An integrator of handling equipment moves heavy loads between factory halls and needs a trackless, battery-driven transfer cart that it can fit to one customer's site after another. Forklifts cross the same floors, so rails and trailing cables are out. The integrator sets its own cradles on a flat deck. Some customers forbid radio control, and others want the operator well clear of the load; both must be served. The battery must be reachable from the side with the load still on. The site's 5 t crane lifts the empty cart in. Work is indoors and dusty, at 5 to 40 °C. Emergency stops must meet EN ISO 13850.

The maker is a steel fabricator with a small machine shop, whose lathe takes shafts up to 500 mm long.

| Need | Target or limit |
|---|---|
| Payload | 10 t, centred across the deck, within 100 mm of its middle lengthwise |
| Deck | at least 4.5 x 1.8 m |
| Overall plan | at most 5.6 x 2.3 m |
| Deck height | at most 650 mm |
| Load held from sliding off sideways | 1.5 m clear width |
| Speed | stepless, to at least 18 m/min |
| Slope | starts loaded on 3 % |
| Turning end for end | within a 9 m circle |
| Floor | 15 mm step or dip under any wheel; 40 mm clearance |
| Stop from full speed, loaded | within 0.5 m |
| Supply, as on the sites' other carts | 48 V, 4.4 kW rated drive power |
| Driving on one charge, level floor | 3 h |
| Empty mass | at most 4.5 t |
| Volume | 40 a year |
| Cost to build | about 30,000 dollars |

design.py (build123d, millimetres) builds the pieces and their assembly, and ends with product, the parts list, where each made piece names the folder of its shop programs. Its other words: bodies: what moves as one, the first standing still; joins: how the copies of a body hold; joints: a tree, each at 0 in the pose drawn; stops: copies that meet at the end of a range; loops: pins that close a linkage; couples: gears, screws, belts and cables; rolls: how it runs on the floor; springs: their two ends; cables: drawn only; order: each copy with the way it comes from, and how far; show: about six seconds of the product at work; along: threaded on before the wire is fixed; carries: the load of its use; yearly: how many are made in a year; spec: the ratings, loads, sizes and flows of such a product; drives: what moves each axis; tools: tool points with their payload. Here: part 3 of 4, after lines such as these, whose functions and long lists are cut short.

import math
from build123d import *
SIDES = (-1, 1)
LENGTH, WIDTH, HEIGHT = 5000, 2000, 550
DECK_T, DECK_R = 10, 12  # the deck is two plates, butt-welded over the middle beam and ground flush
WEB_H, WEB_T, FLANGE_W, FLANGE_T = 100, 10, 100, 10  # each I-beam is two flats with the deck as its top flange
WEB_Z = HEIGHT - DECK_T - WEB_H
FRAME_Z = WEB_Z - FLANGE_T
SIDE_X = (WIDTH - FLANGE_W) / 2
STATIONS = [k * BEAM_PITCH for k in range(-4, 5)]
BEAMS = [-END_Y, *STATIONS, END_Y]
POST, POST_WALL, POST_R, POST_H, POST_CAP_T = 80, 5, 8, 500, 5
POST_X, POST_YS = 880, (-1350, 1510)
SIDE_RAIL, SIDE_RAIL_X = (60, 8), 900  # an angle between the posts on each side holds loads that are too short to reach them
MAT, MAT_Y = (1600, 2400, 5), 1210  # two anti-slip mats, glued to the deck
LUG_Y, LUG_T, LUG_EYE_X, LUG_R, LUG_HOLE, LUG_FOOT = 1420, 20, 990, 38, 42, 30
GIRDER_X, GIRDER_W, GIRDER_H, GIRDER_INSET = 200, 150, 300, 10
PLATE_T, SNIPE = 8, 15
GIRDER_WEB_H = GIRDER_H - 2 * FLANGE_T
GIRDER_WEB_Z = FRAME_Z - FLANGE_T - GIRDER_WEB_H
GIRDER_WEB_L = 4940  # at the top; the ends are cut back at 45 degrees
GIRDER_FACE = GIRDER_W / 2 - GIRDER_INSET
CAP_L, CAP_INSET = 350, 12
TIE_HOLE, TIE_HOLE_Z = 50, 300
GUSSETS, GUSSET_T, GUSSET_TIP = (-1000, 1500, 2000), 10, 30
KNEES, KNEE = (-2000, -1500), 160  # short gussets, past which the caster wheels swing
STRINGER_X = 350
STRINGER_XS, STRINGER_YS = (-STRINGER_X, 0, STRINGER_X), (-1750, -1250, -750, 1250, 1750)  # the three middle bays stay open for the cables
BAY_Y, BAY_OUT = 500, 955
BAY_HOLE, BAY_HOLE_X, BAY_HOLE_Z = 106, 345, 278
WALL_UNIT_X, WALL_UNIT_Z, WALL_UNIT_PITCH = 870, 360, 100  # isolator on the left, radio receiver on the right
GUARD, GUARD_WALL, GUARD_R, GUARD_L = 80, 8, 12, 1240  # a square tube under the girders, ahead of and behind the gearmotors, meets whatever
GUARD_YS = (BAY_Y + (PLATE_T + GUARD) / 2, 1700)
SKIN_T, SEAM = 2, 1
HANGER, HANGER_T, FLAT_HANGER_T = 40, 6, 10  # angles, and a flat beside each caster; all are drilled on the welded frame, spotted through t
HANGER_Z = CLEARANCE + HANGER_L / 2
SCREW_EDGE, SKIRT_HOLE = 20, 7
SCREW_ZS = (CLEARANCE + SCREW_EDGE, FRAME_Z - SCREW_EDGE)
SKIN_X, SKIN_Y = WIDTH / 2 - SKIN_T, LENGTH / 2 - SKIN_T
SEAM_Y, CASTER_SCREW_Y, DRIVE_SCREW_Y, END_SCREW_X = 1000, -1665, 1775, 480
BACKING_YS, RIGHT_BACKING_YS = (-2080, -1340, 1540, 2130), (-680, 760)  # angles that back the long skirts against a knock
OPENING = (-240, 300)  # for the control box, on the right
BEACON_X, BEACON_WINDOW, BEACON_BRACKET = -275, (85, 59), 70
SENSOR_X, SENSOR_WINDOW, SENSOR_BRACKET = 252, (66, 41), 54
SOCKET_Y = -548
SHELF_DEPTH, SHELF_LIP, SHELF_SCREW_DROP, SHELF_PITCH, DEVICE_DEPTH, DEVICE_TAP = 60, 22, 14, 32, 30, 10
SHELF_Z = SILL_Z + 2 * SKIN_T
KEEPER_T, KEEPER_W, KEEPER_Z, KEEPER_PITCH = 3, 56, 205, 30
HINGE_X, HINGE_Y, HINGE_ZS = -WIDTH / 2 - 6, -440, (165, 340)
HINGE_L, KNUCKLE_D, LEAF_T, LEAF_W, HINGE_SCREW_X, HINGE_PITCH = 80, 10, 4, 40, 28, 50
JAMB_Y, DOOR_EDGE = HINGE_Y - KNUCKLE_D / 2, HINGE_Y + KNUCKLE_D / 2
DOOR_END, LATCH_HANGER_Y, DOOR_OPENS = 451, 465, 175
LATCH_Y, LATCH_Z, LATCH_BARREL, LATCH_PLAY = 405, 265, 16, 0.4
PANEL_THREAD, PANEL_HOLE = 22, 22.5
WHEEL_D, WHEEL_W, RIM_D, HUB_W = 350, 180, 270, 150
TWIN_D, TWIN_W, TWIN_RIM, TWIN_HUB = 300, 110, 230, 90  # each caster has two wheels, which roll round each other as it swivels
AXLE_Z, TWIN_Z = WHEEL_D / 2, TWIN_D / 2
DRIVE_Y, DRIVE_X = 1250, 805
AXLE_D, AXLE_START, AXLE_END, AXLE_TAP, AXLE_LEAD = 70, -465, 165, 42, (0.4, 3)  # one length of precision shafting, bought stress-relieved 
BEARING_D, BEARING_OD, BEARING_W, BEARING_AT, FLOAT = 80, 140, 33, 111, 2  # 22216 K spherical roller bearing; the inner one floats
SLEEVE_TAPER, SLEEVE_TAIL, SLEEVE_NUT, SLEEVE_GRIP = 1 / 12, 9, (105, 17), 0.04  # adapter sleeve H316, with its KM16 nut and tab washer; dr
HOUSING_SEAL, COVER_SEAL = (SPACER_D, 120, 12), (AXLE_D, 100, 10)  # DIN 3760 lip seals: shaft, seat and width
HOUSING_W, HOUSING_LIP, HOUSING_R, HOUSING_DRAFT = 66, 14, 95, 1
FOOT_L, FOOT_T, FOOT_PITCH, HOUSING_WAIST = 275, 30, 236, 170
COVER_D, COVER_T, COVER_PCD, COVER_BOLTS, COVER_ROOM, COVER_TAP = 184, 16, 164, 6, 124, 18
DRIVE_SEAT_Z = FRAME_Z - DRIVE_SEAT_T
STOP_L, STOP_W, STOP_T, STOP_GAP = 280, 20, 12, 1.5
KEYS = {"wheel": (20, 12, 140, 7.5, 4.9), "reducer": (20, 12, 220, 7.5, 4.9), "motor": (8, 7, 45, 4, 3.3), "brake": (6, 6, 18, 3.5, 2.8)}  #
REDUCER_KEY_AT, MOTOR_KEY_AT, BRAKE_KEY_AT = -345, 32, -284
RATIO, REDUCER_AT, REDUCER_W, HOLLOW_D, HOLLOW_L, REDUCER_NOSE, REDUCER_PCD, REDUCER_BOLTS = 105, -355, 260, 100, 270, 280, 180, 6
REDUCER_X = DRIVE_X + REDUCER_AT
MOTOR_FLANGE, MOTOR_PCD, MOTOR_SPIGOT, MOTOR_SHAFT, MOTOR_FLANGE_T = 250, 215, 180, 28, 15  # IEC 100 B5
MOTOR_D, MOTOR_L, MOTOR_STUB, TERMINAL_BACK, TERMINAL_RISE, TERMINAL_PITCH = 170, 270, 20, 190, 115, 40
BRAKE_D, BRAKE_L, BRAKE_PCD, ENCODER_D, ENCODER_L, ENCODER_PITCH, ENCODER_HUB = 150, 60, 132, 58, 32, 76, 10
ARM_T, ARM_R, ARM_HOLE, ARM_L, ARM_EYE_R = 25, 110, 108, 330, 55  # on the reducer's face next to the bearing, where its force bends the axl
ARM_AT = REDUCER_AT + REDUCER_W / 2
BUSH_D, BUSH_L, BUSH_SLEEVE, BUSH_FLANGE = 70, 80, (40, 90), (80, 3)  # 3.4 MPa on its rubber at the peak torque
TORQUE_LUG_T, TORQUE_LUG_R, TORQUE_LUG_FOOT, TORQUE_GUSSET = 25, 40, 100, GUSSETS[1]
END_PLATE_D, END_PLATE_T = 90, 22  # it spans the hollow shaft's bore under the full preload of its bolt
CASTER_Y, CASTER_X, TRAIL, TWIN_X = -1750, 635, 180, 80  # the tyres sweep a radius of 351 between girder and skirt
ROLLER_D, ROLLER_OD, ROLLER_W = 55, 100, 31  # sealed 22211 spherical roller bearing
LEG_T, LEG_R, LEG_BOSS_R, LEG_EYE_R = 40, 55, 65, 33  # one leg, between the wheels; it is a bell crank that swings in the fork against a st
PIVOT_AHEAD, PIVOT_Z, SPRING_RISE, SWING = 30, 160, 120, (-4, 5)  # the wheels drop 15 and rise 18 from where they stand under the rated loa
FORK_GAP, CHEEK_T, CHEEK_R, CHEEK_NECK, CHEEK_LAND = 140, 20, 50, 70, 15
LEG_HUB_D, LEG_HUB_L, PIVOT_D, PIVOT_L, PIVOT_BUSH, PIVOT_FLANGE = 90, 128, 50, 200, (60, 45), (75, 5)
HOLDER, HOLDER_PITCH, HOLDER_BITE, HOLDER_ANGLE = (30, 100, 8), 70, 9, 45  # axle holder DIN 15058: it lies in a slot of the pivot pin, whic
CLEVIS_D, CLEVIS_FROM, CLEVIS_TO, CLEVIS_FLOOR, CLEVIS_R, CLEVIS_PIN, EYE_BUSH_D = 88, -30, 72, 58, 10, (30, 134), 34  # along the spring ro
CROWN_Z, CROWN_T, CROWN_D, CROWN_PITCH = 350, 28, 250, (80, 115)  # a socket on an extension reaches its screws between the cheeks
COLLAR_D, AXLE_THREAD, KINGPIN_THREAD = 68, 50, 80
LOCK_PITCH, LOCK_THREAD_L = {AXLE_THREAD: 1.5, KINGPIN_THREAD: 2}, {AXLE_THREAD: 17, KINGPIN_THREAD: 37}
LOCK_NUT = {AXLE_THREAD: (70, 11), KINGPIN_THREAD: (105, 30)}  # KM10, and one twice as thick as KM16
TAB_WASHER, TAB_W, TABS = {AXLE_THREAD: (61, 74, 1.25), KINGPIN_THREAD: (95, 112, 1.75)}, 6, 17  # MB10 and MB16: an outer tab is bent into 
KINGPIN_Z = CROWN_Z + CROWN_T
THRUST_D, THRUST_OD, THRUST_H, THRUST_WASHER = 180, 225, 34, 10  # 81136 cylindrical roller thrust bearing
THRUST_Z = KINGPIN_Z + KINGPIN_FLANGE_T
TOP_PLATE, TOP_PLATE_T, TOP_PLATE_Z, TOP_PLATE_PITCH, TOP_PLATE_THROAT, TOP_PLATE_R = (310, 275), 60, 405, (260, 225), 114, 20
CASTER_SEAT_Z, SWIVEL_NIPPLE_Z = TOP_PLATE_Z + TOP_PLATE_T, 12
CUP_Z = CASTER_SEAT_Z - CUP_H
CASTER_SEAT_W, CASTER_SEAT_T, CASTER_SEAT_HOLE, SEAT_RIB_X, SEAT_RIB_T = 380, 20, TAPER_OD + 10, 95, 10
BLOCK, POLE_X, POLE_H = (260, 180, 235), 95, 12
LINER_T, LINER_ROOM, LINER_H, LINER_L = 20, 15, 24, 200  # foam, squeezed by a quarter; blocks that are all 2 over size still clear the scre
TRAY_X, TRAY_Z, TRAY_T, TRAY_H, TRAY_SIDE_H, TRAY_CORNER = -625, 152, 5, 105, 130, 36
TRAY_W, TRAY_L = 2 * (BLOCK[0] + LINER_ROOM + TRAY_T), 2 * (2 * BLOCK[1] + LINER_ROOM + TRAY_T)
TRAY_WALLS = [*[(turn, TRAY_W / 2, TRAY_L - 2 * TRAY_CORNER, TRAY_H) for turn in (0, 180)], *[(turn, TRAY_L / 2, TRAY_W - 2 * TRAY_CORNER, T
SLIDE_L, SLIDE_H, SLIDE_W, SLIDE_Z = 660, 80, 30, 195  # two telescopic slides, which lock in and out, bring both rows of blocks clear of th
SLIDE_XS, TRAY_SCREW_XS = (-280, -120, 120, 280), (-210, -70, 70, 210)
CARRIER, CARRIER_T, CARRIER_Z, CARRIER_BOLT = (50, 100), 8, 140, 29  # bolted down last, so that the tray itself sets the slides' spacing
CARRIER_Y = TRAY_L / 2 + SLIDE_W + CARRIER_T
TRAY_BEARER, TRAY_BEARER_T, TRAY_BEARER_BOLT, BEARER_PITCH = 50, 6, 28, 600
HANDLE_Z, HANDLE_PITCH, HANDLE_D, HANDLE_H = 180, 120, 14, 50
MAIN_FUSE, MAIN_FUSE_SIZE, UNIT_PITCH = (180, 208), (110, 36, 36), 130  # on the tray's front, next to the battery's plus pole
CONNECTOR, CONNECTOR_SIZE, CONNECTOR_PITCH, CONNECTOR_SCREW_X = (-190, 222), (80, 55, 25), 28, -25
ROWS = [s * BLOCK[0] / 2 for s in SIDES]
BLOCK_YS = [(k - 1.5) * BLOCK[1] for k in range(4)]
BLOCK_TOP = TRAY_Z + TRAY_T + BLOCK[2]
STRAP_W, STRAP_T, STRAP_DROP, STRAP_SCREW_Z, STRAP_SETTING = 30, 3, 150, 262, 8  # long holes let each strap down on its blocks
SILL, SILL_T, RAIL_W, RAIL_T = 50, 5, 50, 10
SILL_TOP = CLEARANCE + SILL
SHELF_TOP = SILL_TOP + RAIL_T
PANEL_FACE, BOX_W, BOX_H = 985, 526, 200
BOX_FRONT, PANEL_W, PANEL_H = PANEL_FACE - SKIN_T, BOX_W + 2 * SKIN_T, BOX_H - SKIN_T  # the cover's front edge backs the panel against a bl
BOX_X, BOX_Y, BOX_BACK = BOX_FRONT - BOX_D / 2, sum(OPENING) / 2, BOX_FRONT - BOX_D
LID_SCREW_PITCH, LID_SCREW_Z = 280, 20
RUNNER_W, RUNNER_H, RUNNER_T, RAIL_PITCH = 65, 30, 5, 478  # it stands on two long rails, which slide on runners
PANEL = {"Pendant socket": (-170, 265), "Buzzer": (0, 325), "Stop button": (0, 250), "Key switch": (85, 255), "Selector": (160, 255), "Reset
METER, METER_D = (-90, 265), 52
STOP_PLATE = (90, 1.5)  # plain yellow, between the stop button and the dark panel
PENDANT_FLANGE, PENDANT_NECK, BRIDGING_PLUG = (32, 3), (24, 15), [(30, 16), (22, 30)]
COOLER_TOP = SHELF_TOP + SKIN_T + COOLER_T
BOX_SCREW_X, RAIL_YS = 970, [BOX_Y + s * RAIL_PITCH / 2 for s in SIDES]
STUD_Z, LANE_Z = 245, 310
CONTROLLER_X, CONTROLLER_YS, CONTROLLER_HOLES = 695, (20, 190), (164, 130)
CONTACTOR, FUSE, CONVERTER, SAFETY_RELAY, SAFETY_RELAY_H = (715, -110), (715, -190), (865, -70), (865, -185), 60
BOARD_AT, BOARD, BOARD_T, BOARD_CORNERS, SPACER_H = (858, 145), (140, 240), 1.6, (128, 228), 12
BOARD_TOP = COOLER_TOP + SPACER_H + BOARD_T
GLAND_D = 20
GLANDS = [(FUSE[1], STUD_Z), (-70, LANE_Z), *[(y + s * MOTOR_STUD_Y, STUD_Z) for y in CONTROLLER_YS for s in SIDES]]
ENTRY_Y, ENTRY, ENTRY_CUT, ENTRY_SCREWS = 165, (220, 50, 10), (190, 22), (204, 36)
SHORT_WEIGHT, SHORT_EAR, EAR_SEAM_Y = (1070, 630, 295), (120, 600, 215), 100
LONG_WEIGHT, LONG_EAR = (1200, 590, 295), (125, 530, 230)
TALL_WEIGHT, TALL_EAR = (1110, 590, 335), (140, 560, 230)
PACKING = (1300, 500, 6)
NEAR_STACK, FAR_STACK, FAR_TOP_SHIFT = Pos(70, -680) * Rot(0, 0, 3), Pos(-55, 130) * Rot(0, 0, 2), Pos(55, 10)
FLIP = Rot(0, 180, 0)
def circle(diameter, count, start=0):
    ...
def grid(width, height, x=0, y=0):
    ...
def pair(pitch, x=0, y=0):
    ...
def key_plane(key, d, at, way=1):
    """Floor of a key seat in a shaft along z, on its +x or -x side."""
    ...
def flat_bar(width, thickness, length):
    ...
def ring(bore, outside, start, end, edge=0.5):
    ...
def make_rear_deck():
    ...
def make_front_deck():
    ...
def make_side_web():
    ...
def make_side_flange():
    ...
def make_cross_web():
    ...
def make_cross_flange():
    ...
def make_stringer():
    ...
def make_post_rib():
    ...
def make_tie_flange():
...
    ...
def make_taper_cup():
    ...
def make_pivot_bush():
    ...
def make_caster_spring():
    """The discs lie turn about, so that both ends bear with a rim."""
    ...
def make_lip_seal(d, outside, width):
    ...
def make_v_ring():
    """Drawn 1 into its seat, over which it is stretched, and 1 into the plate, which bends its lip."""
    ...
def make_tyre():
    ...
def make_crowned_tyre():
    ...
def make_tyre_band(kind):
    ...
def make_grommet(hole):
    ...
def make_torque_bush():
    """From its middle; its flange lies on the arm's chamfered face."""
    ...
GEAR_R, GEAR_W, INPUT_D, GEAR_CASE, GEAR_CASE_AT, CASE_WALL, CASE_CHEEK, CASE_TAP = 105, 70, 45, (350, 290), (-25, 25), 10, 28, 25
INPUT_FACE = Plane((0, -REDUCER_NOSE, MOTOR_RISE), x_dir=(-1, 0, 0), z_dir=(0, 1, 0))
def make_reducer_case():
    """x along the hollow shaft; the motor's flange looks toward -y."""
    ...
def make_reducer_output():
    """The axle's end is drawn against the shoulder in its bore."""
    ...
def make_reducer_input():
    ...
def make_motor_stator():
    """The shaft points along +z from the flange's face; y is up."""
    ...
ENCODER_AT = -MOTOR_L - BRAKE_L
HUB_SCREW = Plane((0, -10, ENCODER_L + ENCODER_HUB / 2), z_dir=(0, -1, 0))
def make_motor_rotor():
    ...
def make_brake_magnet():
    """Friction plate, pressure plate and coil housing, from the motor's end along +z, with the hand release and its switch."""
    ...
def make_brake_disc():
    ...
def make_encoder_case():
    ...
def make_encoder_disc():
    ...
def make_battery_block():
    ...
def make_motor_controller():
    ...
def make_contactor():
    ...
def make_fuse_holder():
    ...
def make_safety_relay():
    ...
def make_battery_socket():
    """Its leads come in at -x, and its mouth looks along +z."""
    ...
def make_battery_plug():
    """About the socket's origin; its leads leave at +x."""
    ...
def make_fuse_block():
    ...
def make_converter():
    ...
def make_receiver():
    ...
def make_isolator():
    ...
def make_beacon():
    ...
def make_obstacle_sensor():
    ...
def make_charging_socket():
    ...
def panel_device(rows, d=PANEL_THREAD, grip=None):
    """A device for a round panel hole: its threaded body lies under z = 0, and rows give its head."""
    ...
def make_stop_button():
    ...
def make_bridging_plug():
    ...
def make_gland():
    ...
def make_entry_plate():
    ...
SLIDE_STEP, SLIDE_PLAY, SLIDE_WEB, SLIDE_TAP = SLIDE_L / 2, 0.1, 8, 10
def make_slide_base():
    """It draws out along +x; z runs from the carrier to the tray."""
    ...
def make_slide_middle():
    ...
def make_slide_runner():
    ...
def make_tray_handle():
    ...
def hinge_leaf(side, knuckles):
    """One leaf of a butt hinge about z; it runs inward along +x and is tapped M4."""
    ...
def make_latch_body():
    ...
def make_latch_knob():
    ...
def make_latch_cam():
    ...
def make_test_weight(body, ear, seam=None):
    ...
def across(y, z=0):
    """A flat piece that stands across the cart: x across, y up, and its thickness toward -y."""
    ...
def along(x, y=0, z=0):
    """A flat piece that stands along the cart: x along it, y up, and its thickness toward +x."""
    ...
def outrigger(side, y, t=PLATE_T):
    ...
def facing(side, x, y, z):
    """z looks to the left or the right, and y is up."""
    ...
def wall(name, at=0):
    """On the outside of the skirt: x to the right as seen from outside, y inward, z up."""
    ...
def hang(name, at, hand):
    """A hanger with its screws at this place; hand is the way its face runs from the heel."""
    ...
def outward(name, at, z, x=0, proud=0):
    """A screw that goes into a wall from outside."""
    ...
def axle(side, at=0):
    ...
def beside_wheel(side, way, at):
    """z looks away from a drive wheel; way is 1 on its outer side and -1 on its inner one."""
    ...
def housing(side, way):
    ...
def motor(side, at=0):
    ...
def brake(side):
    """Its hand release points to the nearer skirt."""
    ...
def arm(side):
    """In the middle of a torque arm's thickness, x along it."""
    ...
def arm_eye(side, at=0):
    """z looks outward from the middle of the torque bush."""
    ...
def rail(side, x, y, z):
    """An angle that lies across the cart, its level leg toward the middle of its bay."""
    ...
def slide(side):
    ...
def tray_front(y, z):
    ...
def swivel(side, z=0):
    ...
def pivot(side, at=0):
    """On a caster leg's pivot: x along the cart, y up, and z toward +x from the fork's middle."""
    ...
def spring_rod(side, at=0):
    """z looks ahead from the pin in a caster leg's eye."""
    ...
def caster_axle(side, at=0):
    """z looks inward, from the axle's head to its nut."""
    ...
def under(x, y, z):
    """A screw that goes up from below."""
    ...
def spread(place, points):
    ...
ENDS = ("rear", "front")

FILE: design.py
FLAT_HANGERS = [(name, CASTER_SCREW_Y) for name in ("left", "right")]
SIDE_HANGERS = [(-SEAM_Y - SCREW_EDGE, -1), (-SEAM_Y + SCREW_EDGE, 1), (SEAM_Y - SCREW_EDGE, -1), (SEAM_Y + SCREW_EDGE, 1), (DRIVE_SCREW_Y, 1)]
END_HANGERS = [(-END_SCREW_X, -1), (-SCREW_EDGE, -1), (SCREW_EDGE, 1), (END_SCREW_X, 1)]
HANGERS = [
    *[("left", y, -hand) for y, hand in SIDE_HANGERS + [(LATCH_HANGER_Y, -1)]],
    *[("right", y, hand) for y, hand in SIDE_HANGERS + [(OPENING[1] + SCREW_EDGE, 1)]],
    *[(end, x, hand) for end in ENDS for x, hand in END_HANGERS],
]
BACKINGS = [*[("left", y, 1) for y in BACKING_YS], *[("right", y, -1) for y in BACKING_YS + RIGHT_BACKING_YS]]
HINGE_HANGER, KEEPER_HANGER = ("left", JAMB_Y - SCREW_EDGE, 1), ("right", OPENING[0] - SCREW_EDGE, -1)
CORNERS = [(end, s * (SKIN_X - SCREW_EDGE), -s) for end in ENDS for s in SIDES]
SKIRT_SCREWS = FLAT_HANGERS + [(name, at) for name, at, _ in [*HANGERS, HINGE_HANGER, KEEPER_HANGER, *CORNERS]] + [(name, s * (SKIN_Y - SCREW_EDGE)) for name in ("left", "right") for s in SIDES]
SHELVES = [*[(end, BEACON_X) for end in ENDS], *[(end, SENSOR_X) for end in ENDS], ("right", SOCKET_Y)]
TWINS = [k * TWIN_X for k in SIDES]
LATCH = facing(-1, -WIDTH / 2, LATCH_Y, LATCH_Z) * Rot(0, 0, 180)
LINERS = [(way, reach, y) for way, reach, width, _ in TRAY_WALLS for y in ((-BLOCK[1], BLOCK[1]) if way in (0, 180) else (0,))]
WALL_FACE = -BAY_Y + PLATE_T / 2
BOX = Pos(BOX_X, BOX_Y, SHELF_TOP)
STRAP_HOLES = [Pos(TRAY_X + x, s * TRAY_L / 2, STRAP_SCREW_Z) * Rot(-s * 90, 0, 0) for s in SIDES for x in ROWS]
LID_HOLES = [BOX * Pos(x, s * BOX_W / 2, LID_SCREW_Z) * Rot(-s * 90, 0, 0) for s in SIDES for x, _ in pair(LID_SCREW_PITCH)]


def shelf(name, at):
    return wall(name, at) * Pos(0, DEVICE_DEPTH, SHELF_Z)


def panel(y, z):
    return facing(1, PANEL_FACE, y, z)


def box_back(y, z):
    return facing(-1, BOX_BACK, y, z)


def wall_unit(side):
    return Pos(side * WALL_UNIT_X, WALL_FACE, WALL_UNIT_Z) * Rot(-90, 0, 0)


def behind(place):
    """A nut on the inside of a 2 mm wall."""
    return place * Pos(0, 0, -SKIN_T) * FLIP


if __name__ == "__main__":
    side_web, side_flange, cross_web, cross_flange = make_side_web(), make_side_flange(), make_cross_web(), make_cross_flange()

    stringer, tie_flange, girder_top, girder_bottom, girder_web = make_stringer(), make_tie_flange(), make_girder_top(), make_girder_bottom(), make_girder_web()
    diaphragm, girder_cap, girder_tie, gusset, bay_wall = make_diaphragm(), make_girder_cap(), make_girder_tie(), make_gusset(), make_bay_wall()
    battery_bearer, drive_seat, shear_stop, torque_lug, knee = make_battery_bearer(), make_drive_seat(), make_shear_stop(), make_torque_lug(), make_knee()
    caster_seat, seat_rib, lug, post, post_cap, side_rail = make_caster_seat(), make_seat_rib(), make_lifting_lug(), make_post(), make_post_cap(), make_side_rail()
    plain_hanger, flat_hanger, corner_hanger, backing_angle, post_rib, box_runner = make_hanger(), make_flat_hanger(), make_corner_hanger(), make_backing_angle(), make_post_rib(), make_box_runner()
    caster_skirt, drive_skirt, beacon_skirt, sensor_skirt = make_caster_skirt(), make_drive_skirt(), make_beacon_skirt(), make_sensor_skirt()
    beacon_bracket, sensor_bracket, beacon, sensor = make_beacon_bracket(), make_sensor_bracket(), make_beacon(), make_obstacle_sensor()
    drive_wheel, caster_wheel, tyre, crowned_tyre = make_drive_wheel(), make_caster_wheel(), make_tyre(), make_crowned_tyre()
    tyre_band, twin_band = make_tyre_band("drive"), make_tyre_band("caster")
    drive_axle, adapter_sleeve, wheel_spacer, end_plate = make_drive_axle(), make_adapter_sleeve(), make_wheel_spacer(), make_end_plate()
    bearing_housing, blind_cover, seal_cover, torque_arm = make_bearing_housing(), make_blind_cover(), make_seal_cover(), make_torque_arm()
    axle_inner, axle_outer = make_inner_ring(BEARING_D, BEARING_OD, BEARING_W, SLEEVE_TAPER), make_outer_ring(BEARING_D, BEARING_OD, BEARING_W)
    roller_inner, roller_outer = make_inner_ring(ROLLER_D, ROLLER_OD, ROLLER_W), make_outer_ring(ROLLER_D, ROLLER_OD, ROLLER_W)
    housing_seal, cover_seal, nipple, torque_bush = make_lip_seal(*HOUSING_SEAL), make_lip_seal(*COVER_SEAL), make_grease_nipple(), make_torque_bush()
    sleeve_nut, lock_nuts, tab_washers = make_lock_nut(BEARING_D, *SLEEVE_NUT), {d: make_lock_nut(d, *size) for d, size in LOCK_NUT.items()}, {d: make_tab_washer(d) for d in TAB_WASHER}
    keys = {name: make_key(name) for name in KEYS}
    reducer_case, reducer_output, reducer_input = make_reducer_case(), make_reducer_output(), make_reducer_input()
    stator, rotor, brake_magnet, brake_disc, encoder_case, encoder_disc = make_motor_stator(), make_motor_rotor(), make_brake_magnet(), make_brake_disc(), make_encoder_case(), make_encoder_disc()
    fork_crown, fork_leg, kingpin, caster_plate = make_fork_crown(), make_fork_leg(), make_kingpin(), make_caster_plate()
    fork_cheek, abutment, leg_hub, pivot_pin, pivot_bush, axle_holder = make_fork_cheek(), make_spring_abutment(), make_leg_hub(), make_pivot_pin(), make_pivot_bush(), make_axle_holder()
    rod, spring_seat, caster_spring, clevis_pin = make_spring_rod(), make_spring_seat(), make_caster_spring(), make_clevis_pin()
    eye_bush, drive_guard, box_rail, box_stop = ring(CLEVIS_PIN[0] + 0.06, EYE_BUSH_D + 0.05, -LEG_T / 2, LEG_T / 2), make_drive_guard(), make_box_rail(), make_box_stop()
    caster_pin, caster_collar, distance_tube, v_ring = make_caster_axle(), make_caster_collar(), make_distance_tube(), make_v_ring()
    slide_carrier, slide_base, slide_middle, slide_runner = make_slide_carrier(), make_slide_base(), make_slide_middle(), make_slide_runner()
    thrust_rollers, thrust_washer, taper_cone, taper_cup = make_thrust_rollers(), ring(THRUST_D + 2, THRUST_OD, THRUST_H - THRUST_WASHER, THRUST_H), make_taper_cone(), make_taper_cup()
    liner, strap, block, controller, board_spacer, gland = make_tray_liner(), make_battery_strap(), make_battery_block(), make_motor_controller(), make_board_spacer(), make_gland()
    tie_grommet, bay_grommet, panel_nut, gland_nut = make_grommet(TIE_HOLE), make_grommet(BAY_HOLE), make_thin_nut(PANEL_THREAD, 27), make_thin_nut(GLAND_D, 26)
    push_button, clinch_nut, set_screw = panel_device([(30, 10), (22, 15)]), make_clinch_nut(), make_set_screw()
    fixed_leaf, moving_leaf = hinge_leaf(-1, [(s * 30, 20) for s in SIDES]), hinge_leaf(1, [(0, 39.8)])
    m3x6, m4x6, m4x8, m4x10, m4x16, m5x6, m6x8, m6x10, m6x12 = [make_pan_screw(*size) for size in ((3, 6), (4, 6), (4, 8), (4, 10), (4, 16), (5, 6), (6, 8), (6, 10), (6, 12))]
    m5x12, m5x30, m6x16, m6x70, m8x16_cap, m8x20 = [make_cap_screw(*size) for size in ((5, 12), (5, 30), (6, 16), (6, 70), (8, 16), (8, 20))]
    m8x16, m8x30, m12x30, m16x45, m16x60, m20x55, m20x80, m20x90, m24x120 = [make_hex_bolt(*size) for size in ((8, 16), (8, 30), (12, 30), (16, 45), (16, 60), (20, 55), (20, 80), (20, 90), (24, 120))]
    m8x12_button, m8x16_button, clinch_stud, nylon_nut = make_button_screw(12), make_button_screw(16), make_clinch_stud(), make_nylon_nut()
    washer_8, washer_20, washer_24 = ring(8.4, 16, 0, 1.6, 0), ring(21, 37, 0, 3, 0), ring(25, 44, 0, 4, 0)
    short_weight, packing = make_test_weight(SHORT_WEIGHT, SHORT_EAR, EAR_SEAM_Y), flat_bar(PACKING[0], PACKING[2], PACKING[1])
    deck_mat, stop_plate = flat_bar(MAT[0], MAT[2], MAT[1]), ring(PANEL_HOLE, STOP_PLATE[0], 0, STOP_PLATE[1], 0)
    cap_y, cap_z, load_z = (GIRDER_WEB_L - GIRDER_WEB_H) / 2, GIRDER_WEB_Z + GIRDER_WEB_H / 2, HEIGHT + MAT[2] + PACKING[2]
    housing_bolts = [(s * x, y, DRIVE_SEAT_Z - FOOT_T) for s in SIDES for x, y in HOUSING_BOLTS]
    caster_bolts = [(x, y, TOP_PLATE_Z) for s in SIDES for x, y in grid(*TOP_PLATE_PITCH, s * CASTER_X, CASTER_Y)]
    carrier_bolts = [(x, y, CARRIER_Z - TRAY_BEARER_T) for x, y in grid(BEARER_PITCH, 2 * (CARRIER_Y - CARRIER_BOLT), TRAY_X)]
    slide_bolts = [slide(s) * under(x, 0, -CARRIER_T) for s in SIDES for x in SLIDE_XS]

    assembly = Compound(children=[
        Pos(0, 0, HEIGHT - DECK_T) * Rot(0, 0, 180) * make_rear_deck(),  # Rear deck-1
        Pos(0, 0, HEIGHT - DECK_T) * make_front_deck(),  # Front deck-1
        *[Pos(s * SIDE_X, 0, WEB_Z) * side_web for s in SIDES],  # Side web
        *[Pos(s * SIDE_X, 0, FRAME_Z) * side_flange for s in SIDES],  # Side flange
        *[Pos(0, y, WEB_Z) * Rot(0, 0, 90) * cross_web for y in BEAMS],  # Cross web
        *[Pos(0, y, FRAME_Z) * Rot(0, 0, 90) * cross_flange for y in BEAMS],  # Cross flange
        *[Pos(x, y, WEB_Z) * stringer for y in STRINGER_YS for x in STRINGER_XS],  # Stringer
        *[Pos(s * (SIDE_X + STRINGER_X) / 2, POST_YS[0], WEB_Z) * Rot(0, 0, 90) * post_rib for s in SIDES],  # Post rib
        *[Pos(s * GIRDER_X, 0, FRAME_Z - FLANGE_T) * girder_top for s in SIDES],  # Girder top
        *[Pos(s * GIRDER_X, 0, FRAME_Z - GIRDER_H) * girder_bottom for s in SIDES],  # Girder bottom
        *[Pos(s * GIRDER_X + k * (GIRDER_FACE - PLATE_T / 2), 0, GIRDER_WEB_Z) * girder_web for s in SIDES for k in (-s, s)],  # Girder web
        *[Pos(s * GIRDER_X, 0) * across(y + PLATE_T / 2, GIRDER_WEB_Z) * diaphragm for s in SIDES for y in STATIONS],  # Diaphragm
        *[Pos(s * GIRDER_X, k * cap_y, cap_z) * Rot(k * 45, 0, 0) * Pos(0, 0, CAP_INSET) * girder_cap for s in SIDES for k in SIDES],  # Girder cap
        *[across(y + PLATE_T / 2, GIRDER_WEB_Z) * girder_tie for y in STATIONS],  # Girder tie
        *[Pos(0, y, z) * Rot(0, 0, 90) * tie_flange for z in (FRAME_Z - FLANGE_T, FRAME_Z - GIRDER_H) for y in STATIONS],  # Tie flange
        *[outrigger(s, y, GUSSET_T) * gusset for s in SIDES for y in GUSSETS],  # Gusset
        *[outrigger(s, y, GUSSET_T) * knee for s in SIDES for y in KNEES],  # Knee
        *[outrigger(s, k * BAY_Y) * bay_wall for s in SIDES for k in SIDES],  # Bay wall
        *[Pos(x - TRAY_BEARER_BOLT, 0, CARRIER_Z) * Rot(-90, 0, 0) * battery_bearer for x, _ in pair(BEARER_PITCH, TRAY_X)],  # Battery bearer
        *[Pos(RUNNER_X, y, SILL_TOP - RUNNER_T) * Rot(0, 0, 90 - 90 * s) * box_runner for s, y in zip(SIDES, RAIL_YS)],  # Box runner
        *[along(0, y, FRAME_Z - GIRDER_H - GUARD / 2) * drive_guard for y in GUARD_YS],  # Drive guard
        Pos(SILL_X, BOX_Y, SILL_TOP) * Rot(-90, 0, 0) * FLIP * make_sill(),  # Sill-1
        *[place * drive_seat for place in (under(0, 0, FRAME_Z), Pos(0, 0, DRIVE_SEAT_Z))],  # Drive seat
        *[Pos(s * DRIVE_X, DRIVE_Y + k * (FOOT_L / 2 + STOP_GAP + STOP_W / 2), DRIVE_SEAT_Z - STOP_T) * Rot(0, 0, 90) * shear_stop for s in SIDES for k in SIDES],  # Shear stop
        *[along(s * (DRIVE_X + ARM_AT + (ARM_T - BUSH_SLEEVE[1] - TORQUE_LUG_T) / 2) - TORQUE_LUG_T / 2, DRIVE_Y + ARM_L, AXLE_Z) * torque_lug for s in SIDES],  # Torque lug
        *[swivel(s, CASTER_SEAT_Z) * caster_seat for s in SIDES],  # Caster seat
        *[swivel(s, CASTER_SEAT_Z + CASTER_SEAT_T) * Pos(k * SEAT_RIB_X, 0) * seat_rib for s in SIDES for k in SIDES],  # Seat rib
        *[outrigger(s, k * LUG_Y, LUG_T) * Pos(LUG_EYE_X, WEB_Z + WEB_H / 2) * lug for s in SIDES for k in SIDES],  # Lifting lug
        *[Pos(s * POST_X, y, HEIGHT) * post for s in SIDES for y in POST_YS],  # Post
        *[Pos(s * POST_X, y, HEIGHT + POST_H - POST_CAP_T) * post_cap for s in SIDES for y in POST_YS],  # Post cap
        *[outrigger(s, sum(POST_YS) / 2, 0) * Pos(SIDE_RAIL_X, HEIGHT) * side_rail for s in SIDES],  # Side rail
        *[hang(*place) * plain_hanger for place in HANGERS],  # Hanger
        *[wall(*place) * Pos(0, SKIN_T, HANGER_Z) * flat_hanger for place in FLAT_HANGERS],  # Flat hanger
        *[hang(*place) * corner_hanger for place in CORNERS],  # Corner hanger
        *[hang(*place) * backing_angle for place in BACKINGS],  # Backing angle
        hang(*HINGE_HANGER) * make_hinge_hanger(),  # Hinge hanger-1
        hang(*KEEPER_HANGER) * make_keeper_hanger(),  # Keeper hanger-1

        *[along(x) * caster_skirt for x in (-WIDTH / 2, SKIN_X)],  # Caster skirt
        *[along(x) * drive_skirt for x in (-WIDTH / 2, SKIN_X)],  # Drive skirt
        along(-WIDTH / 2) * make_hinge_skirt(),  # Hinge skirt-1
        along(-WIDTH / 2) * make_latch_skirt(),  # Latch skirt-1
        along(SKIN_X) * make_socket_skirt(),  # Socket skirt-1
        along(SKIN_X) * make_panel_skirt(),  # Panel skirt-1
        *[wall(end) * across(SKIN_T) * beacon_skirt for end in ENDS],  # Beacon skirt
        *[wall(end) * across(SKIN_T) * sensor_skirt for end in ENDS],  # Sensor skirt
        *[outward(*place, z) * m6x8 for place in SKIRT_SCREWS for z in SCREW_ZS],  # Skirt screw
        *[wall(*place) * Pos(0, 0, SHELF_Z) * FLIP * beacon_bracket for place in SHELVES[:2]],  # Beacon bracket
        *[wall(*place) * Pos(0, 0, SHELF_Z) * FLIP * sensor_bracket for place in SHELVES[2:]],  # Sensor bracket
        *[shelf(*place) * beacon for place in SHELVES[:2]],  # Beacon
        *[shelf(*place) * sensor for place in SHELVES[2:4]],  # Obstacle sensor
        shelf(*SHELVES[4]) * make_charging_socket(),  # Charging socket-1
        *[outward(*place, SHELF_Z - SHELF_SCREW_DROP, x, SKIN_T) * m4x8 for place in SHELVES for x, _ in pair(SHELF_PITCH)],  # Bracket screw
        *[behind(outward(*place, SHELF_Z - SHELF_SCREW_DROP, x)) * clinch_nut for place in SHELVES for x, _ in pair(SHELF_PITCH)],  # Bracket nut
        *[shelf(*place) * under(x, 0, -SKIN_T) * m4x10 for place in SHELVES for x, _ in pair(SHELF_PITCH)],  # Device screw
        along(WIDTH / 2 + KEEPER_T, KEEPER_HANGER[1], KEEPER_Z) * Rot(180, 0, 0) * make_box_keeper(),  # Box keeper-1
        *[outward(*KEEPER_HANGER[:2], z, 0, KEEPER_T) * m6x12 for z in KEEPER_ZS],  # Keeper screw

        along(-WIDTH / 2, DOOR_EDGE, DOOR_Z) * make_battery_door(),  # Battery door-1
        *[Pos(HINGE_X, HINGE_Y, z) * fixed_leaf for z in HINGE_ZS],  # Fixed hinge leaf
        *[Pos(HINGE_X, HINGE_Y, z) * moving_leaf for z in HINGE_ZS],  # Moving hinge leaf
        *[Pos(HINGE_X + HINGE_SCREW_X, JAMB_Y - HANGER_T, z) * Rot(90, 0, 0) * m4x10 for z in HINGE_SCREW_ZS],  # Jamb screw
        *[Pos(HINGE_X + HINGE_SCREW_X, DOOR_EDGE + SKIN_T, z) * Rot(-90, 0, 0) * m4x6 for z in HINGE_SCREW_ZS],  # Door screw
        LATCH * make_latch_body(),  # Latch body-1
        LATCH * make_latch_knob(),  # Latch knob-1
        LATCH * make_latch_cam(),  # Latch cam-1
        behind(LATCH) * panel_nut,  # Latch nut-1
        LATCH * under(0, 0, -LATCH_BARREL - 3.2) * m5x6,  # Cam screw-1

        *[axle(s) * drive_wheel for s in SIDES],  # Drive wheel
        *[axle(s) * tyre for s in SIDES],  # Tyre
        *[axle(s) * tyre_band for s in SIDES],  # Tyre band
        *[axle(s) * drive_axle for s in SIDES],  # Drive axle
        *[axle(s) * key_plane("wheel", AXLE_D, AXLE_KEYS["wheel"]).location * keys["wheel"] for s in SIDES],  # Wheel key
        *[axle(s) * key_plane("reducer", AXLE_D, AXLE_KEYS["reducer"]).location * keys["reducer"] for s in SIDES],  # Reducer key
        *[beside_wheel(s, way, HUB_W / 2) * wheel_spacer for s in SIDES for way in (1, -1)],  # Wheel spacer
        *[beside_wheel(s, way, BEARING_AT) * adapter_sleeve for s in SIDES for way in (1, -1)],  # Adapter sleeve
        *[beside_wheel(s, way, BEARING_AT + BEARING_W) * sleeve_nut for s in SIDES for way in (1, -1)],  # Sleeve nut
        *[housing(s, way) * bearing_housing for s in SIDES for way in (1, -1)],  # Bearing housing
        *[beside_wheel(s, way, BEARING_AT) * axle_inner for s in SIDES for way in (1, -1)],  # Axle bearing inner ring
        *[beside_wheel(s, way, BEARING_AT) * axle_outer for s in SIDES for way in (1, -1)],  # Axle bearing outer ring
        *[housing(s, way) * Pos(0, 0, 1) * housing_seal for s in SIDES for way in (1, -1)],  # Housing seal
        *[housing(s, -1) * under(0, 0, HOUSING_W + COVER_T - 1) * cover_seal for s in SIDES],  # Cover seal
        *[housing(s, 1) * Pos(0, 0, HOUSING_W) * blind_cover for s in SIDES],  # Blind cover
        *[housing(s, -1) * Pos(0, 0, HOUSING_W) * seal_cover for s in SIDES],  # Seal cover
        *[housing(s, way) * Pos(x, y, HOUSING_W + COVER_T) * m8x30 for s in SIDES for way in (1, -1) for x, y in circle(COVER_PCD, COVER_BOLTS)],  # Cover bolt
        *[housing(s, way) * NIPPLE * nipple for s in SIDES for way in (1, -1)],  # Grease nipple
        *[under(*p) * washer_20 for p in housing_bolts],  # Housing washer
        *[under(*p) * Pos(0, 0, 3) * m20x55 for p in housing_bolts],  # Housing bolt
        *[Pos(s * REDUCER_X, DRIVE_Y, AXLE_Z) * reducer_case for s in SIDES],  # Reducer case
        *[axle(s, REDUCER_AT) * reducer_output for s in SIDES],  # Reducer output
        *[motor(s) * reducer_input for s in SIDES],  # Reducer input
        *[axle(s, REDUCER_AT - HOLLOW_L / 2) * FLIP * end_plate for s in SIDES],  # End plate
        *[axle(s, REDUCER_AT - HOLLOW_L / 2 - END_PLATE_T) * FLIP * m20x80 for s in SIDES],  # Axle bolt
        *[arm(s) * Rot(90 - 90 * s, 0, 0) * Pos(0, 0, -ARM_T / 2) * torque_arm for s in SIDES],  # Torque arm
        *[p * m16x45 for s in SIDES for p in spread(axle(s, ARM_AT + ARM_T), circle(REDUCER_PCD, REDUCER_BOLTS))],  # Arm bolt
        *[arm_eye(s) * torque_bush for s in SIDES],  # Torque bush
        *[arm_eye(s, BUSH_SLEEVE[1] / 2) * washer_24 for s in SIDES],  # Torque washer
        *[arm_eye(s, BUSH_SLEEVE[1] / 2 + 4) * m24x120 for s in SIDES],  # Torque bolt
        *[motor(s) * stator for s in SIDES],  # Motor stator
        *[motor(s) * rotor for s in SIDES],  # Motor rotor
        *[motor(s) * key_plane("motor", MOTOR_SHAFT, MOTOR_KEY_AT).location * keys["motor"] for s in SIDES],  # Motor key
        *[motor(s) * key_plane("brake", MOTOR_STUB, BRAKE_KEY_AT, -1).location * keys["brake"] for s in SIDES],  # Brake key
        *[p * m12x30 for s in SIDES for p in spread(motor(s, -MOTOR_FLANGE_T) * FLIP, circle(MOTOR_PCD, 4, 45))],  # Motor bolt
        *[brake(s) * brake_magnet for s in SIDES],  # Brake magnet
        *[motor(s, -MOTOR_L) * FLIP * brake_disc for s in SIDES],  # Brake disc
        *[p * m6x70 for s in SIDES for p in spread(brake(s) * Pos(0, 0, BRAKE_L), circle(BRAKE_PCD, 3, 30))],  # Brake screw
        *[motor(s, ENCODER_AT) * FLIP * encoder_case for s in SIDES],  # Encoder case
        *[motor(s, ENCODER_AT) * FLIP * encoder_disc for s in SIDES],  # Encoder disc
        *[motor(s, ENCODER_AT) * FLIP * HUB_SCREW.location * set_screw for s in SIDES],  # Encoder set screw
        *[p * m4x8 for s in SIDES for p in spread(motor(s, ENCODER_AT - 2) * FLIP, pair(ENCODER_PITCH))],  # Encoder screw

        *[swivel(s, CROWN_Z) * fork_crown for s in SIDES],  # Fork crown
        *[pivot(s, at) * fork_cheek for s in SIDES for at in (-FORK_FACE, FORK_GAP / 2)],  # Fork cheek
        *[spring_rod(s, ABUTMENT_AT) * abutment for s in SIDES],  # Spring abutment
        *[pivot(s, -LEG_T / 2) * fork_leg for s in SIDES],  # Fork leg
        *[pivot(s, -LEG_HUB_L / 2) * leg_hub for s in SIDES],  # Leg hub
        *[pivot(s) * way * Pos(0, 0, LEG_HUB_L / 2) * pivot_bush for s in SIDES for way in (FLIP, Pos())],  # Pivot bush
        *[pivot(s) * Rot(0, 0, HOLDER_ANGLE) * pivot_pin for s in SIDES],  # Pivot pin
        *[pivot(s, FORK_FACE) * HOLDER_AT * axle_holder for s in SIDES],  # Axle holder
        *[p * m12x30 for s in SIDES for p in spread(pivot(s, FORK_FACE + HOLDER[2]), HOLDER_HOLES)],  # Holder bolt
        *[pivot(s) * Pos(0, SPRING_RISE) * eye_bush for s in SIDES],  # Eye bush
        *[pivot(s, -CLEVIS_PIN[1] / 2) * Pos(0, SPRING_RISE) * clevis_pin for s in SIDES],  # Clevis pin
        *[spring_rod(s) * rod for s in SIDES],  # Spring rod
        *[spring_rod(s, CLEVIS_TO) * spring_seat for s in SIDES],  # Spring seat
        *[spring_rod(s, STACK_AT) * caster_spring for s in SIDES],  # Caster spring
        *[spring_rod(s, ROD_END) * end_plate for s in SIDES],  # Rod plate
        *[spring_rod(s, ROD_END + END_PLATE_T) * m20x55 for s in SIDES],  # Rod bolt
        *[swivel(s, KINGPIN_Z) * kingpin for s in SIDES],  # Kingpin
        *[p * m16x60 for s in SIDES for p in spread(swivel(s, CROWN_Z) * FLIP, CROWN_HOLES)],  # Crown screw
        *[swivel(s, THRUST_Z) * thrust_rollers for s in SIDES],  # Thrust bearing rollers
        *[swivel(s, THRUST_Z) * thrust_washer for s in SIDES],  # Thrust bearing washer
        *[swivel(s, THRUST_Z) * v_ring for s in SIDES],  # Swivel seal
        *[swivel(s, TOP_PLATE_Z) * caster_plate for s in SIDES],  # Caster plate
        *[swivel(s, TOP_PLATE_Z) * SWIVEL_NIPPLE * nipple for s in SIDES],  # Swivel nipple
        *[swivel(s, CUP_Z) * taper_cup for s in SIDES],  # Taper bearing cup
        *[swivel(s, CUP_Z) * taper_cone for s in SIDES],  # Taper bearing cone
        *[swivel(s, KINGPIN_Z + KINGPIN_NUT) * tab_washers[KINGPIN_THREAD] for s in SIDES],  # Kingpin tab washer
        *[swivel(s, KINGPIN_Z + KINGPIN_NUT + TAB_WASHER[KINGPIN_THREAD][2]) * lock_nuts[KINGPIN_THREAD] for s in SIDES],  # Kingpin nut
        *[under(*p) * washer_20 for p in caster_bolts],  # Caster washer
        *[under(*p) * Pos(0, 0, 3) * m20x90 for p in caster_bolts],  # Caster bolt
        *[caster_axle(s, x) * caster_wheel for s in SIDES for x in TWINS],  # Caster wheel
        *[caster_axle(s, x) * crowned_tyre for s in SIDES for x in TWINS],  # Caster tyre
        *[caster_axle(s, x) * twin_band for s in SIDES for x in TWINS],  # Caster tyre band
        *[caster_axle(s, x + at) * roller_inner for s in SIDES for x in TWINS for at in (-TWIN_HUB / 2, DISTANCE_L / 2)],  # Wheel bearing inner ring
        *[caster_axle(s, x + at) * roller_outer for s in SIDES for x in TWINS for at in (-TWIN_HUB / 2, DISTANCE_L / 2)],  # Wheel bearing outer ring
        *[caster_axle(s, x - DISTANCE_L / 2) * distance_tube for s in SIDES for x in TWINS],  # Distance tube

        *[caster_axle(s, at) * caster_collar for s in SIDES for at in (-LEG_T / 2 - COLLAR_L, LEG_T / 2)],  # Caster collar
        *[caster_axle(s) * caster_pin for s in SIDES],  # Caster axle
        *[caster_axle(s, CASTER_NUT_AT) * tab_washers[AXLE_THREAD] for s in SIDES],  # Caster tab washer
        *[caster_axle(s, CASTER_NUT_AT + TAB_WASHER[AXLE_THREAD][2]) * lock_nuts[AXLE_THREAD] for s in SIDES],  # Caster nut

        Pos(TRAY_X, 0, TRAY_Z) * make_battery_tray(),  # Battery tray-1
        *[Pos(TRAY_X + x, y, TRAY_Z + TRAY_T) * block for x in ROWS for y in BLOCK_YS],  # Battery block
        *[Pos(TRAY_X, 0) * Rot(0, 0, way) * along(reach - TRAY_T - LINER_T, y, TRAY_Z + 2 * TRAY_T + LINER_H / 2) * liner for way, reach, y in LINERS],  # Tray liner
        *[under(TRAY_X + x, 0, BLOCK_TOP + STRAP_T) * strap for x in ROWS],  # Battery strap
        *[place * Pos(0, 0, STRAP_T) * m6x10 for place in STRAP_HOLES],  # Strap screw
        tray_front(0, HANDLE_Z) * make_tray_handle(),  # Tray handle-1
        *[tray_front(*place) * under(0, 0, -TRAY_T) * m8x16_button for place in HANDLE_SCREWS],  # Handle screw
        tray_front(*MAIN_FUSE) * make_fuse_holder(),  # Main fuse-1
        *[tray_front(*place) * Pos(0, 0, 5) * m5x12 for place in FUSE_SCREWS],  # Fuse screw
        tray_front(*CONNECTOR) * make_battery_socket(),  # Battery socket-1
        *[tray_front(*place) * Pos(0, 0, CONNECTOR_SIZE[2]) * m5x30 for place in CONNECTOR_SCREWS],  # Socket screw
        tray_front(*CONNECTOR) * make_battery_plug(),  # Battery plug-1
        *[slide(s) * slide_base for s in SIDES],  # Slide base
        *[slide(s) * slide_middle for s in SIDES],  # Slide middle
        *[slide(s) * slide_runner for s in SIDES],  # Slide runner
        *[slide(s) * Pos(x, 0, SLIDE_W + TRAY_T) * m8x12_button for s in SIDES for x in TRAY_SCREW_XS],  # Tray screw
        *[rail(s, TRAY_X, s * CARRIER_Y, CARRIER_Z) * slide_carrier for s in SIDES],  # Slide carrier
        *[place * washer_8 for place in slide_bolts],  # Slide washer
        *[place * Pos(0, 0, 1.6) * m8x16 for place in slide_bolts],  # Slide bolt
        *[under(*p) * washer_8 for p in carrier_bolts],  # Carrier washer
        *[under(*p) * Pos(0, 0, 1.6) * m8x16 for p in carrier_bolts],  # Carrier bolt
        wall_unit(-1) * make_isolator(),  # Isolator-1
        wall_unit(1) * make_receiver(),  # Radio receiver-1
        *[wall_unit(s) * Pos(x, 0, 5) * m5x12 for s in SIDES for x, _ in pair(WALL_UNIT_PITCH)],  # Wall screw
        *[across(y + PLATE_T / 2, TIE_HOLE_Z) * tie_grommet for y in STATIONS],  # Tie grommet
        *[outrigger(1, k * BAY_Y) * Pos(BAY_HOLE_X, BAY_HOLE_Z) * bay_grommet for k in SIDES],  # Bay grommet

        BOX * make_control_box(),  # Control box-1
        BOX * under(0, 0, BOX_H + SKIN_T) * make_box_cover(),  # Box cover-1
        *[place * Pos(0, 0, SKIN_T) * m4x8 for place in LID_HOLES],  # Lid screw
        *[behind(place) * clinch_nut for place in [*LID_HOLES, *[box_back(*hole) for hole in ENTRY_HOLES], *[facing(1, BOX_FRONT, *hole) for hole in PANEL_HOLES]]],  # Box nut
        BOX * Pos(0, 0, SKIN_T) * make_cooling_plate(),  # Cooling plate-1
        *[Pos(x, y, SHELF_TOP) * clinch_stud for x, y in STUDS],  # Plate stud
        *[Pos(x, y, COOLER_TOP) * nylon_nut for x, y in STUDS],  # Plate nut
        *[Pos(RAIL_X, y, SILL_TOP) * Rot(0, 0, -90) * box_rail for y in RAIL_YS],  # Box rail
        *[Pos(x, y, COOLER_TOP) * m6x16 for x, y in RAIL_SCREWS],  # Rail screw
        *[Pos(BOX_STOP_X, y, SILL_TOP - BOX_STOP_L) * box_stop for y in RAIL_YS],  # Box stop
        *[under(BOX_STOP_X, y, SILL_TOP - BOX_STOP_L) * m8x20 for y in RAIL_YS],  # Box stop screw
        *[under(x, y, SILL_TOP - SILL_T) * washer_8 for x, y in BOX_SCREWS],  # Box washer
        *[under(x, y, SILL_TOP - SILL_T - 1.6) * m8x16_cap for x, y in BOX_SCREWS],  # Box screw
        *[Pos(CONTROLLER_X, y, COOLER_TOP) * controller for y in CONTROLLER_YS],  # Motor controller
        Pos(*CONTACTOR, COOLER_TOP) * make_contactor(),  # Contactor-1
        Pos(*FUSE, COOLER_TOP) * make_fuse_block(),  # Branch fuses-1
        Pos(*CONVERTER, COOLER_TOP) * make_converter(),  # Converter-1
        Pos(*SAFETY_RELAY, COOLER_TOP) * make_safety_relay(),  # Safety relay-1
        *[Pos(x, y, COOLER_TOP + 5) * m5x12 for x, y in UNIT_SCREWS],  # Unit screw
        *[Pos(x, y, COOLER_TOP) * board_spacer for x, y in BOARD_POSTS],  # Board spacer
        Pos(*BOARD_AT, COOLER_TOP + SPACER_H) * make_relay_board(),  # Relay board-1
        *[Pos(x, y, BOARD_TOP) * m3x6 for x, y in BOARD_POSTS],  # Board screw
        along(BOX_FRONT) * make_control_panel(),  # Control panel-1
        *[panel(*hole) * m4x8 for hole in PANEL_HOLES],  # Panel screw
        panel(*PANEL["Pendant socket"]) * panel_device([PENDANT_FLANGE, PENDANT_NECK]),  # Pendant socket-1
        panel(*PANEL["Pendant socket"]) * Pos(0, 0, PENDANT_FLANGE[1]) * make_bridging_plug(),  # Bridging plug-1
        panel(*PANEL["Buzzer"]) * panel_device([(44, 12)]),  # Buzzer-1
        panel(*PANEL["Stop button"]) * stop_plate,  # Stop plate-1
        panel(*PANEL["Stop button"]) * Pos(0, 0, STOP_PLATE[1]) * make_stop_button(),  # Stop button-1
        panel(*PANEL["Key switch"]) * panel_device([(30, 10), (20, 14)], grip=(2.5, 20, 18)),  # Key switch-1
        panel(*PANEL["Selector"]) * panel_device([(30, 10), (24, 13)], grip=(7, 26, 12)),  # Selector-1
        panel(*PANEL["Reset button"]) * push_button,  # Reset button-1
        panel(*PANEL["Horn button"]) * push_button,  # Horn button-1
        *[behind(panel(*place)) * panel_nut for place in PANEL.values()],  # Panel nut
        panel(*METER) * panel_device([(58, 5)], METER_D, (32, 12, 0.5)),  # Charge meter-1
        behind(panel(*METER)) * make_lock_nut(METER_D, 64, 6),  # Meter nut-1
        *[box_back(*place) * gland for place in GLANDS],  # Cable gland
        *[behind(box_back(*place)) * gland_nut for place in GLANDS],  # Gland nut
        along(BOX_BACK - ENTRY[2], ENTRY_Y, LANE_Z) * make_entry_plate(),  # Cable entry plate-1
        *[box_back(*place) * Pos(0, 0, ENTRY[2]) * m4x16 for place in ENTRY_HOLES],  # Entry screw

        *[Pos(0, s * MAT_Y, HEIGHT) * deck_mat for s in SIDES],  # Deck mat
        *[stack * Pos(-60, 0, HEIGHT + MAT[2]) * packing for stack in (NEAR_STACK, FAR_STACK)],  # Packing sheet
        *[NEAR_STACK * Pos(0, 0, load_z + k * SHORT_WEIGHT[2]) * short_weight for k in range(2)],  # Short test weight
        FAR_STACK * Pos(0, 0, load_z) * make_test_weight(LONG_WEIGHT, LONG_EAR),  # Long test weight-1
        FAR_STACK * FAR_TOP_SHIFT * Pos(0, 0, load_z + LONG_WEIGHT[2]) * make_test_weight(TALL_WEIGHT, TALL_EAR),  # Tall test weight-1
    ])


# ================================================================ the product
YELLOW, WHITE, DARK, BLACK, ZINC = "#f6c400 paint", "#d3dbde paint", "#3a3e41 paint", "black paint", "zinc steel"
S235, S355, DC01, C45, ALLOY, IRON = "mild steel S235", "structural steel S355", "steel DC01", "steel C45", "alloy steel 42CrMo4", "ductile iron"
MADE = [
    (S235, YELLOW, ["Rear deck", "Front deck", "Stringer", "Post rib", "Side web", "Side flange", "Cross web", "Cross flange", "Lifting lug", "Post", "Post cap", "Side rail", "Caster seat", "Seat rib"]),
    (S235, DARK, ["Girder top", "Girder bottom", "Girder web", "Diaphragm", "Girder cap", "Girder tie", "Tie flange", "Gusset", "Knee", "Bay wall", "Battery bearer", "Box runner", "Sill", "Drive seat",
                  "Shear stop", "Torque lug", "Hanger", "Flat hanger", "Corner hanger", "Hinge hanger", "Keeper hanger", "Backing angle", "Torque arm", "Battery tray", "Slide carrier", "Battery strap"]),
    (S235, "blackened steel", ["Box rail"]),
    (S355, DARK, ["Drive guard"]),
    (DC01, WHITE, ["Caster skirt", "Drive skirt", "Hinge skirt", "Latch skirt", "Socket skirt", "Panel skirt", "Beacon skirt", "Sensor skirt", "Battery door"]),
    (DC01, "#1848b8 paint", ["Beacon bracket"]),
    (DC01, ZINC, ["Sensor bracket", "Box keeper"]),
    (DC01, DARK, ["Control box", "Box cover", "Control panel"]),
    (IRON, BLACK, ["Drive wheel", "Caster wheel", "Bearing housing"]),
    (ALLOY, "steel", ["Drive axle"]),
    (C45, "blackened steel", ["Wheel spacer", "End plate", "Blind cover", "Seal cover", "Kingpin", "Caster axle", "Caster collar", "Distance tube", "Pivot pin", "Clevis pin", "Spring rod", "Box stop"]),
    (S355, BLACK, ["Fork crown", "Fork cheek", "Spring abutment", "Fork leg", "Leg hub", "Spring seat", "Caster plate"]),
    ("aluminium 6061-T6", "aluminium", ["Cooling plate"]),
    ("foam", "black rubber", ["Tray liner"]),
    ("FR4", "green plastic", ["Relay board"]),
]
# Every screw that goes into a tapped hole gets medium thread locker; those of M12 and over are grade 8.8 and are torqued.
FASTENERS = {
    "ISO7045 M3x6": ["Board screw"], "ISO7045 M4x6": ["Door screw"], "ISO7045 M4x8": ["Bracket screw", "Lid screw", "Panel screw", "Encoder screw"], "ISO7045 M4x10": ["Device screw", "Jamb screw"], "ISO7045 M4x16": ["Entry screw"],
    "CLINCH M4": ["Bracket nut", "Box nut"], "STUD M5x20": ["Plate stud"], "ISO7040 M5": ["Plate nut"], "ISO4026 M4x4": ["Encoder set screw"],
    "ISO7045 M5x6": ["Cam screw"], "ISO7045 M6x8": ["Skirt screw"], "ISO7045 M6x10": ["Strap screw"], "ISO7045 M6x12": ["Keeper screw"], "ISO7380 M8x12": ["Tray screw"], "ISO7380 M8x16": ["Handle screw"],
    "ISO4762 M5x12": ["Wall screw", "Fuse screw", "Unit screw"], "ISO4762 M5x30": ["Socket screw"], "ISO4762 M6x16": ["Rail screw"], "ISO4762 M6x70": ["Brake screw"],
    "ISO4762 M8x16": ["Box screw"], "ISO4762 M8x20": ["Box stop screw"],
    "ISO4017 M8x16": ["Slide bolt", "Carrier bolt"], "ISO4017 M8x30": ["Cover bolt"], "ISO4017 M12x30": ["Motor bolt", "Holder bolt"], "ISO4017 M16x45": ["Arm bolt"], "ISO4017 M16x60": ["Crown screw"],
    "ISO4017 M20x55": ["Housing bolt", "Rod bolt"], "ISO4017 M20x80": ["Axle bolt"], "ISO4017 M20x90": ["Caster bolt"], "ISO4017 M24x120": ["Torque bolt"],
    "ISO7089 M8": ["Slide washer", "Carrier washer", "Box washer"], "ISO7089 M20": ["Housing washer", "Caster washer"], "ISO7089 M24": ["Torque washer"],
}


def thread(d, pitch, start, end, places=((0, 0),), male=False, plane=Plane.XY):
    return [{"male": male, "d": d, "pitch": pitch, "from": list(plane.from_local_coords((*p, start))), "to": list(plane.from_local_coords((*p, end)))} for p in places]


def bought(name, grams, finish="steel", threads=None, **more):
    return {"bought": name, "grams": grams, "finish": finish, **({"threads": threads} if threads else {}), **more}


def on_panel(name, grams, finish, d=PANEL_THREAD):
    return bought(name, grams, finish, thread(d, 1.5, 0, -14, male=True))


REDUCER = "bevel-helical reducer 105:1, 3700 N m, hollow shaft 70, input IEC 100 B5"
MOTOR = "separately excited DC traction motor 48 V 2.2 kW, 1500 to 2000 rpm, 14 N m, 38 N m for 30 s, IEC 100 B5, with suppression capacitors"
BRAKE, ENCODER = "spring-applied brake 24 V 40 W, 27 N m, with latching hand release and a positive-opening release switch", "hollow-shaft incremental encoder, 1024 lines"
AXLE_BEARING, WHEEL_BEARING = "spherical roller bearing 22216 K C3, 80 x 140 x 33", "sealed spherical roller bearing 22211-2RS, 55 x 100 x 31"
THRUST_BEARING, TAPER_BEARING = "cylindrical roller thrust bearing 81136, 180 x 225 x 34", "tapered roller bearing 32016 X, 80 x 125 x 29"
# On a level floor the gross 136 kN puts up to 44 kN on a drive tyre, and 27 kN on a caster's pair: 35 kN when reversing with the load 270 aft.
TYRE, CROWNED_TYRE = "polyurethane press-on tyre 350 x 180 x 270, 54 kN", "crowned polyurethane press-on tyre 300 x 110 x 230, 24 kN"
SLIDE, BATTERY_CONNECTOR = "three-member telescopic ball slide 660, full extension, locking in and out, 400 kg a pair", "two-pole battery connector 175 A 80 V with an angled plug"
HINGE, CAM_LOCK = "butt hinge 80 mm with tapped leaves", "quarter-turn latch with wing knob and detent"
SHELF_THREADS = thread(4, 0.7, 0, DEVICE_TAP, pair(SHELF_PITCH))
LEAF_THREADS = [thread(4, 0.7, -s * KNUCKLE_D / 2, -s * (KNUCKLE_D / 2 - LEAF_T), [(HINGE_SCREW_X, k * HINGE_PITCH / 2) for k in SIDES], plane=Plane.XZ) for s in SIDES]
REDUCER_THREADS = thread(12, 1.75, 0, MOTOR_FLANGE_T + 3, circle(MOTOR_PCD, 4, 45), plane=INPUT_FACE) + [
    t for s in SIDES for t in thread(16, 2, s * REDUCER_W / 2, s * (REDUCER_W / 2 - CASE_TAP), circle(REDUCER_PCD, REDUCER_BOLTS), plane=Plane.YZ)]
BOUGHT = {
    "Reducer case": bought(REDUCER, 82000, "#3d6a94 paint", REDUCER_THREADS), "Reducer output": bought(REDUCER, 27000), "Reducer input": bought(REDUCER, 2500),
    "Motor stator": bought(MOTOR, 24000, "#3d6a94 paint", thread(6, 1, -MOTOR_L, 14 - MOTOR_L, circle(BRAKE_PCD, 6, 30))), "Motor rotor": bought(MOTOR, 12000, "copper"),
    "Brake magnet": bought(BRAKE, 5800, ZINC, thread(4, 0.7, BRAKE_L, BRAKE_L - 8, pair(ENCODER_PITCH))), "Brake disc": bought(BRAKE, 500, "#5a3a2a plastic"),
    "Encoder case": bought(ENCODER, 180, "black plastic"), "Encoder disc": bought(ENCODER, 60, threads=thread(4, 0.7, 0, -4, plane=HUB_SCREW)),
    "Tyre": bought(TYRE, 7000, "#9a5a3c rubber"), "Tyre band": bought(TYRE, 9900), "Caster tyre": bought(CROWNED_TYRE, 2900, "#9a5a3c rubber"), "Caster tyre band": bought(CROWNED_TYRE, 5200),
    "Axle bearing inner ring": bought(AXLE_BEARING, 1250), "Axle bearing outer ring": bought(AXLE_BEARING, 800),
    "Wheel bearing inner ring": bought(WHEEL_BEARING, 600), "Wheel bearing outer ring": bought(WHEEL_BEARING, 400),
    "Thrust bearing rollers": bought(THRUST_BEARING, 2000), "Thrust bearing washer": bought(THRUST_BEARING, 1050),
    "Taper bearing cone": bought(TAPER_BEARING, 910), "Taper bearing cup": bought(TAPER_BEARING, 370),
    **{name: bought("lip seal DIN 3760 A {} x {} x {}".format(*size), grams, "black rubber", material="rubber NBR") for name, size, grams in (("Housing seal", HOUSING_SEAL, 70), ("Cover seal", COVER_SEAL, 55))},
    "Swivel seal": bought("V-ring 220", 40, "black rubber", material="rubber NBR"),
    **{name: bought("parallel key DIN 6885 A {} x {} x {}".format(*KEYS[key][:3]), grams) for name, key, grams in (("Wheel key", "wheel", 255), ("Reducer key", "reducer", 405), ("Motor key", "motor", 19), ("Brake key", "brake", 5))},
    "Adapter sleeve": bought("adapter sleeve H316 for a 70 shaft", 620, threads=thread(BEARING_D, 2, BEARING_W + SLEEVE_NUT[1], BEARING_W, male=True)),
    "Sleeve nut": bought("lock nut KM16, M80 x 2, with its tab washer", 440, threads=thread(BEARING_D, 2, 0, SLEEVE_NUT[1])),
    **{name: bought(f"{size}, M{d} x {LOCK_PITCH[d]}", grams, threads=thread(d, LOCK_PITCH[d], 0, LOCK_NUT[d][1])) for name, size, d, grams in (("Kingpin nut", "slotted lock nut 105 x 30 of steel C45, to order", KINGPIN_THREAD, 830), ("Caster nut", "lock nut DIN 981 KM10", AXLE_THREAD, 140))},
    "Kingpin tab washer": bought("locking tab washer DIN 5406 MB16", 46), "Caster tab washer": bought("locking tab washer DIN 5406 MB10", 16),
    "Caster spring": bought("stack of 10 disc springs DIN 2093 A 125 in series, greased, free length 106, 86 kN at 19.5 mm", 5300, "blackened steel"),
    "Pivot bush": bought("flanged self-lubricating bronze bush 50 x 60 x 50", 390, "bronze"), "Eye bush": bought("PTFE-lined steel bush 30 x 34 x 40", 60),
    "Axle holder": bought("axle holder DIN 15058 30 x 8", 170, ZINC),
    **{name: bought("grease nipple DIN 71412 A M6", 4, ZINC, thread(6, 1, 0, -5.5, male=True)) for name in ("Grease nipple", "Swivel nipple")},
    "Torque bush": bought("flanged bonded rubber bush 25 x 70 x 90", 1100, "blackened steel"),
    "Battery block": bought("sealed lead-acid battery block 6 V 225 Ah", 32000, "#3f8a3f plastic"),
    "Slide base": bought(SLIDE, 4900, ZINC, thread(8, 1.25, 0, SLIDE_WEB, [(x, 0) for x in SLIDE_XS])), "Slide middle": bought(SLIDE, 3400, ZINC),
    "Slide runner": bought(SLIDE, 3300, ZINC, thread(8, 1.25, SLIDE_W, SLIDE_W - SLIDE_TAP, [(x, 0) for x in TRAY_SCREW_XS])),
    "Tray handle": bought("bow handle 120 x 14, tapped M8", 230, "chrome", thread(8, 1.25, 0, 14, pair(HANDLE_PITCH))),
    "Battery socket": bought(BATTERY_CONNECTOR, 170, "blue plastic"), "Battery plug": bought(BATTERY_CONNECTOR, 170, "blue plastic"),
    "Isolator": bought("battery isolator switch 48 V 250 A", 450, "red plastic"),
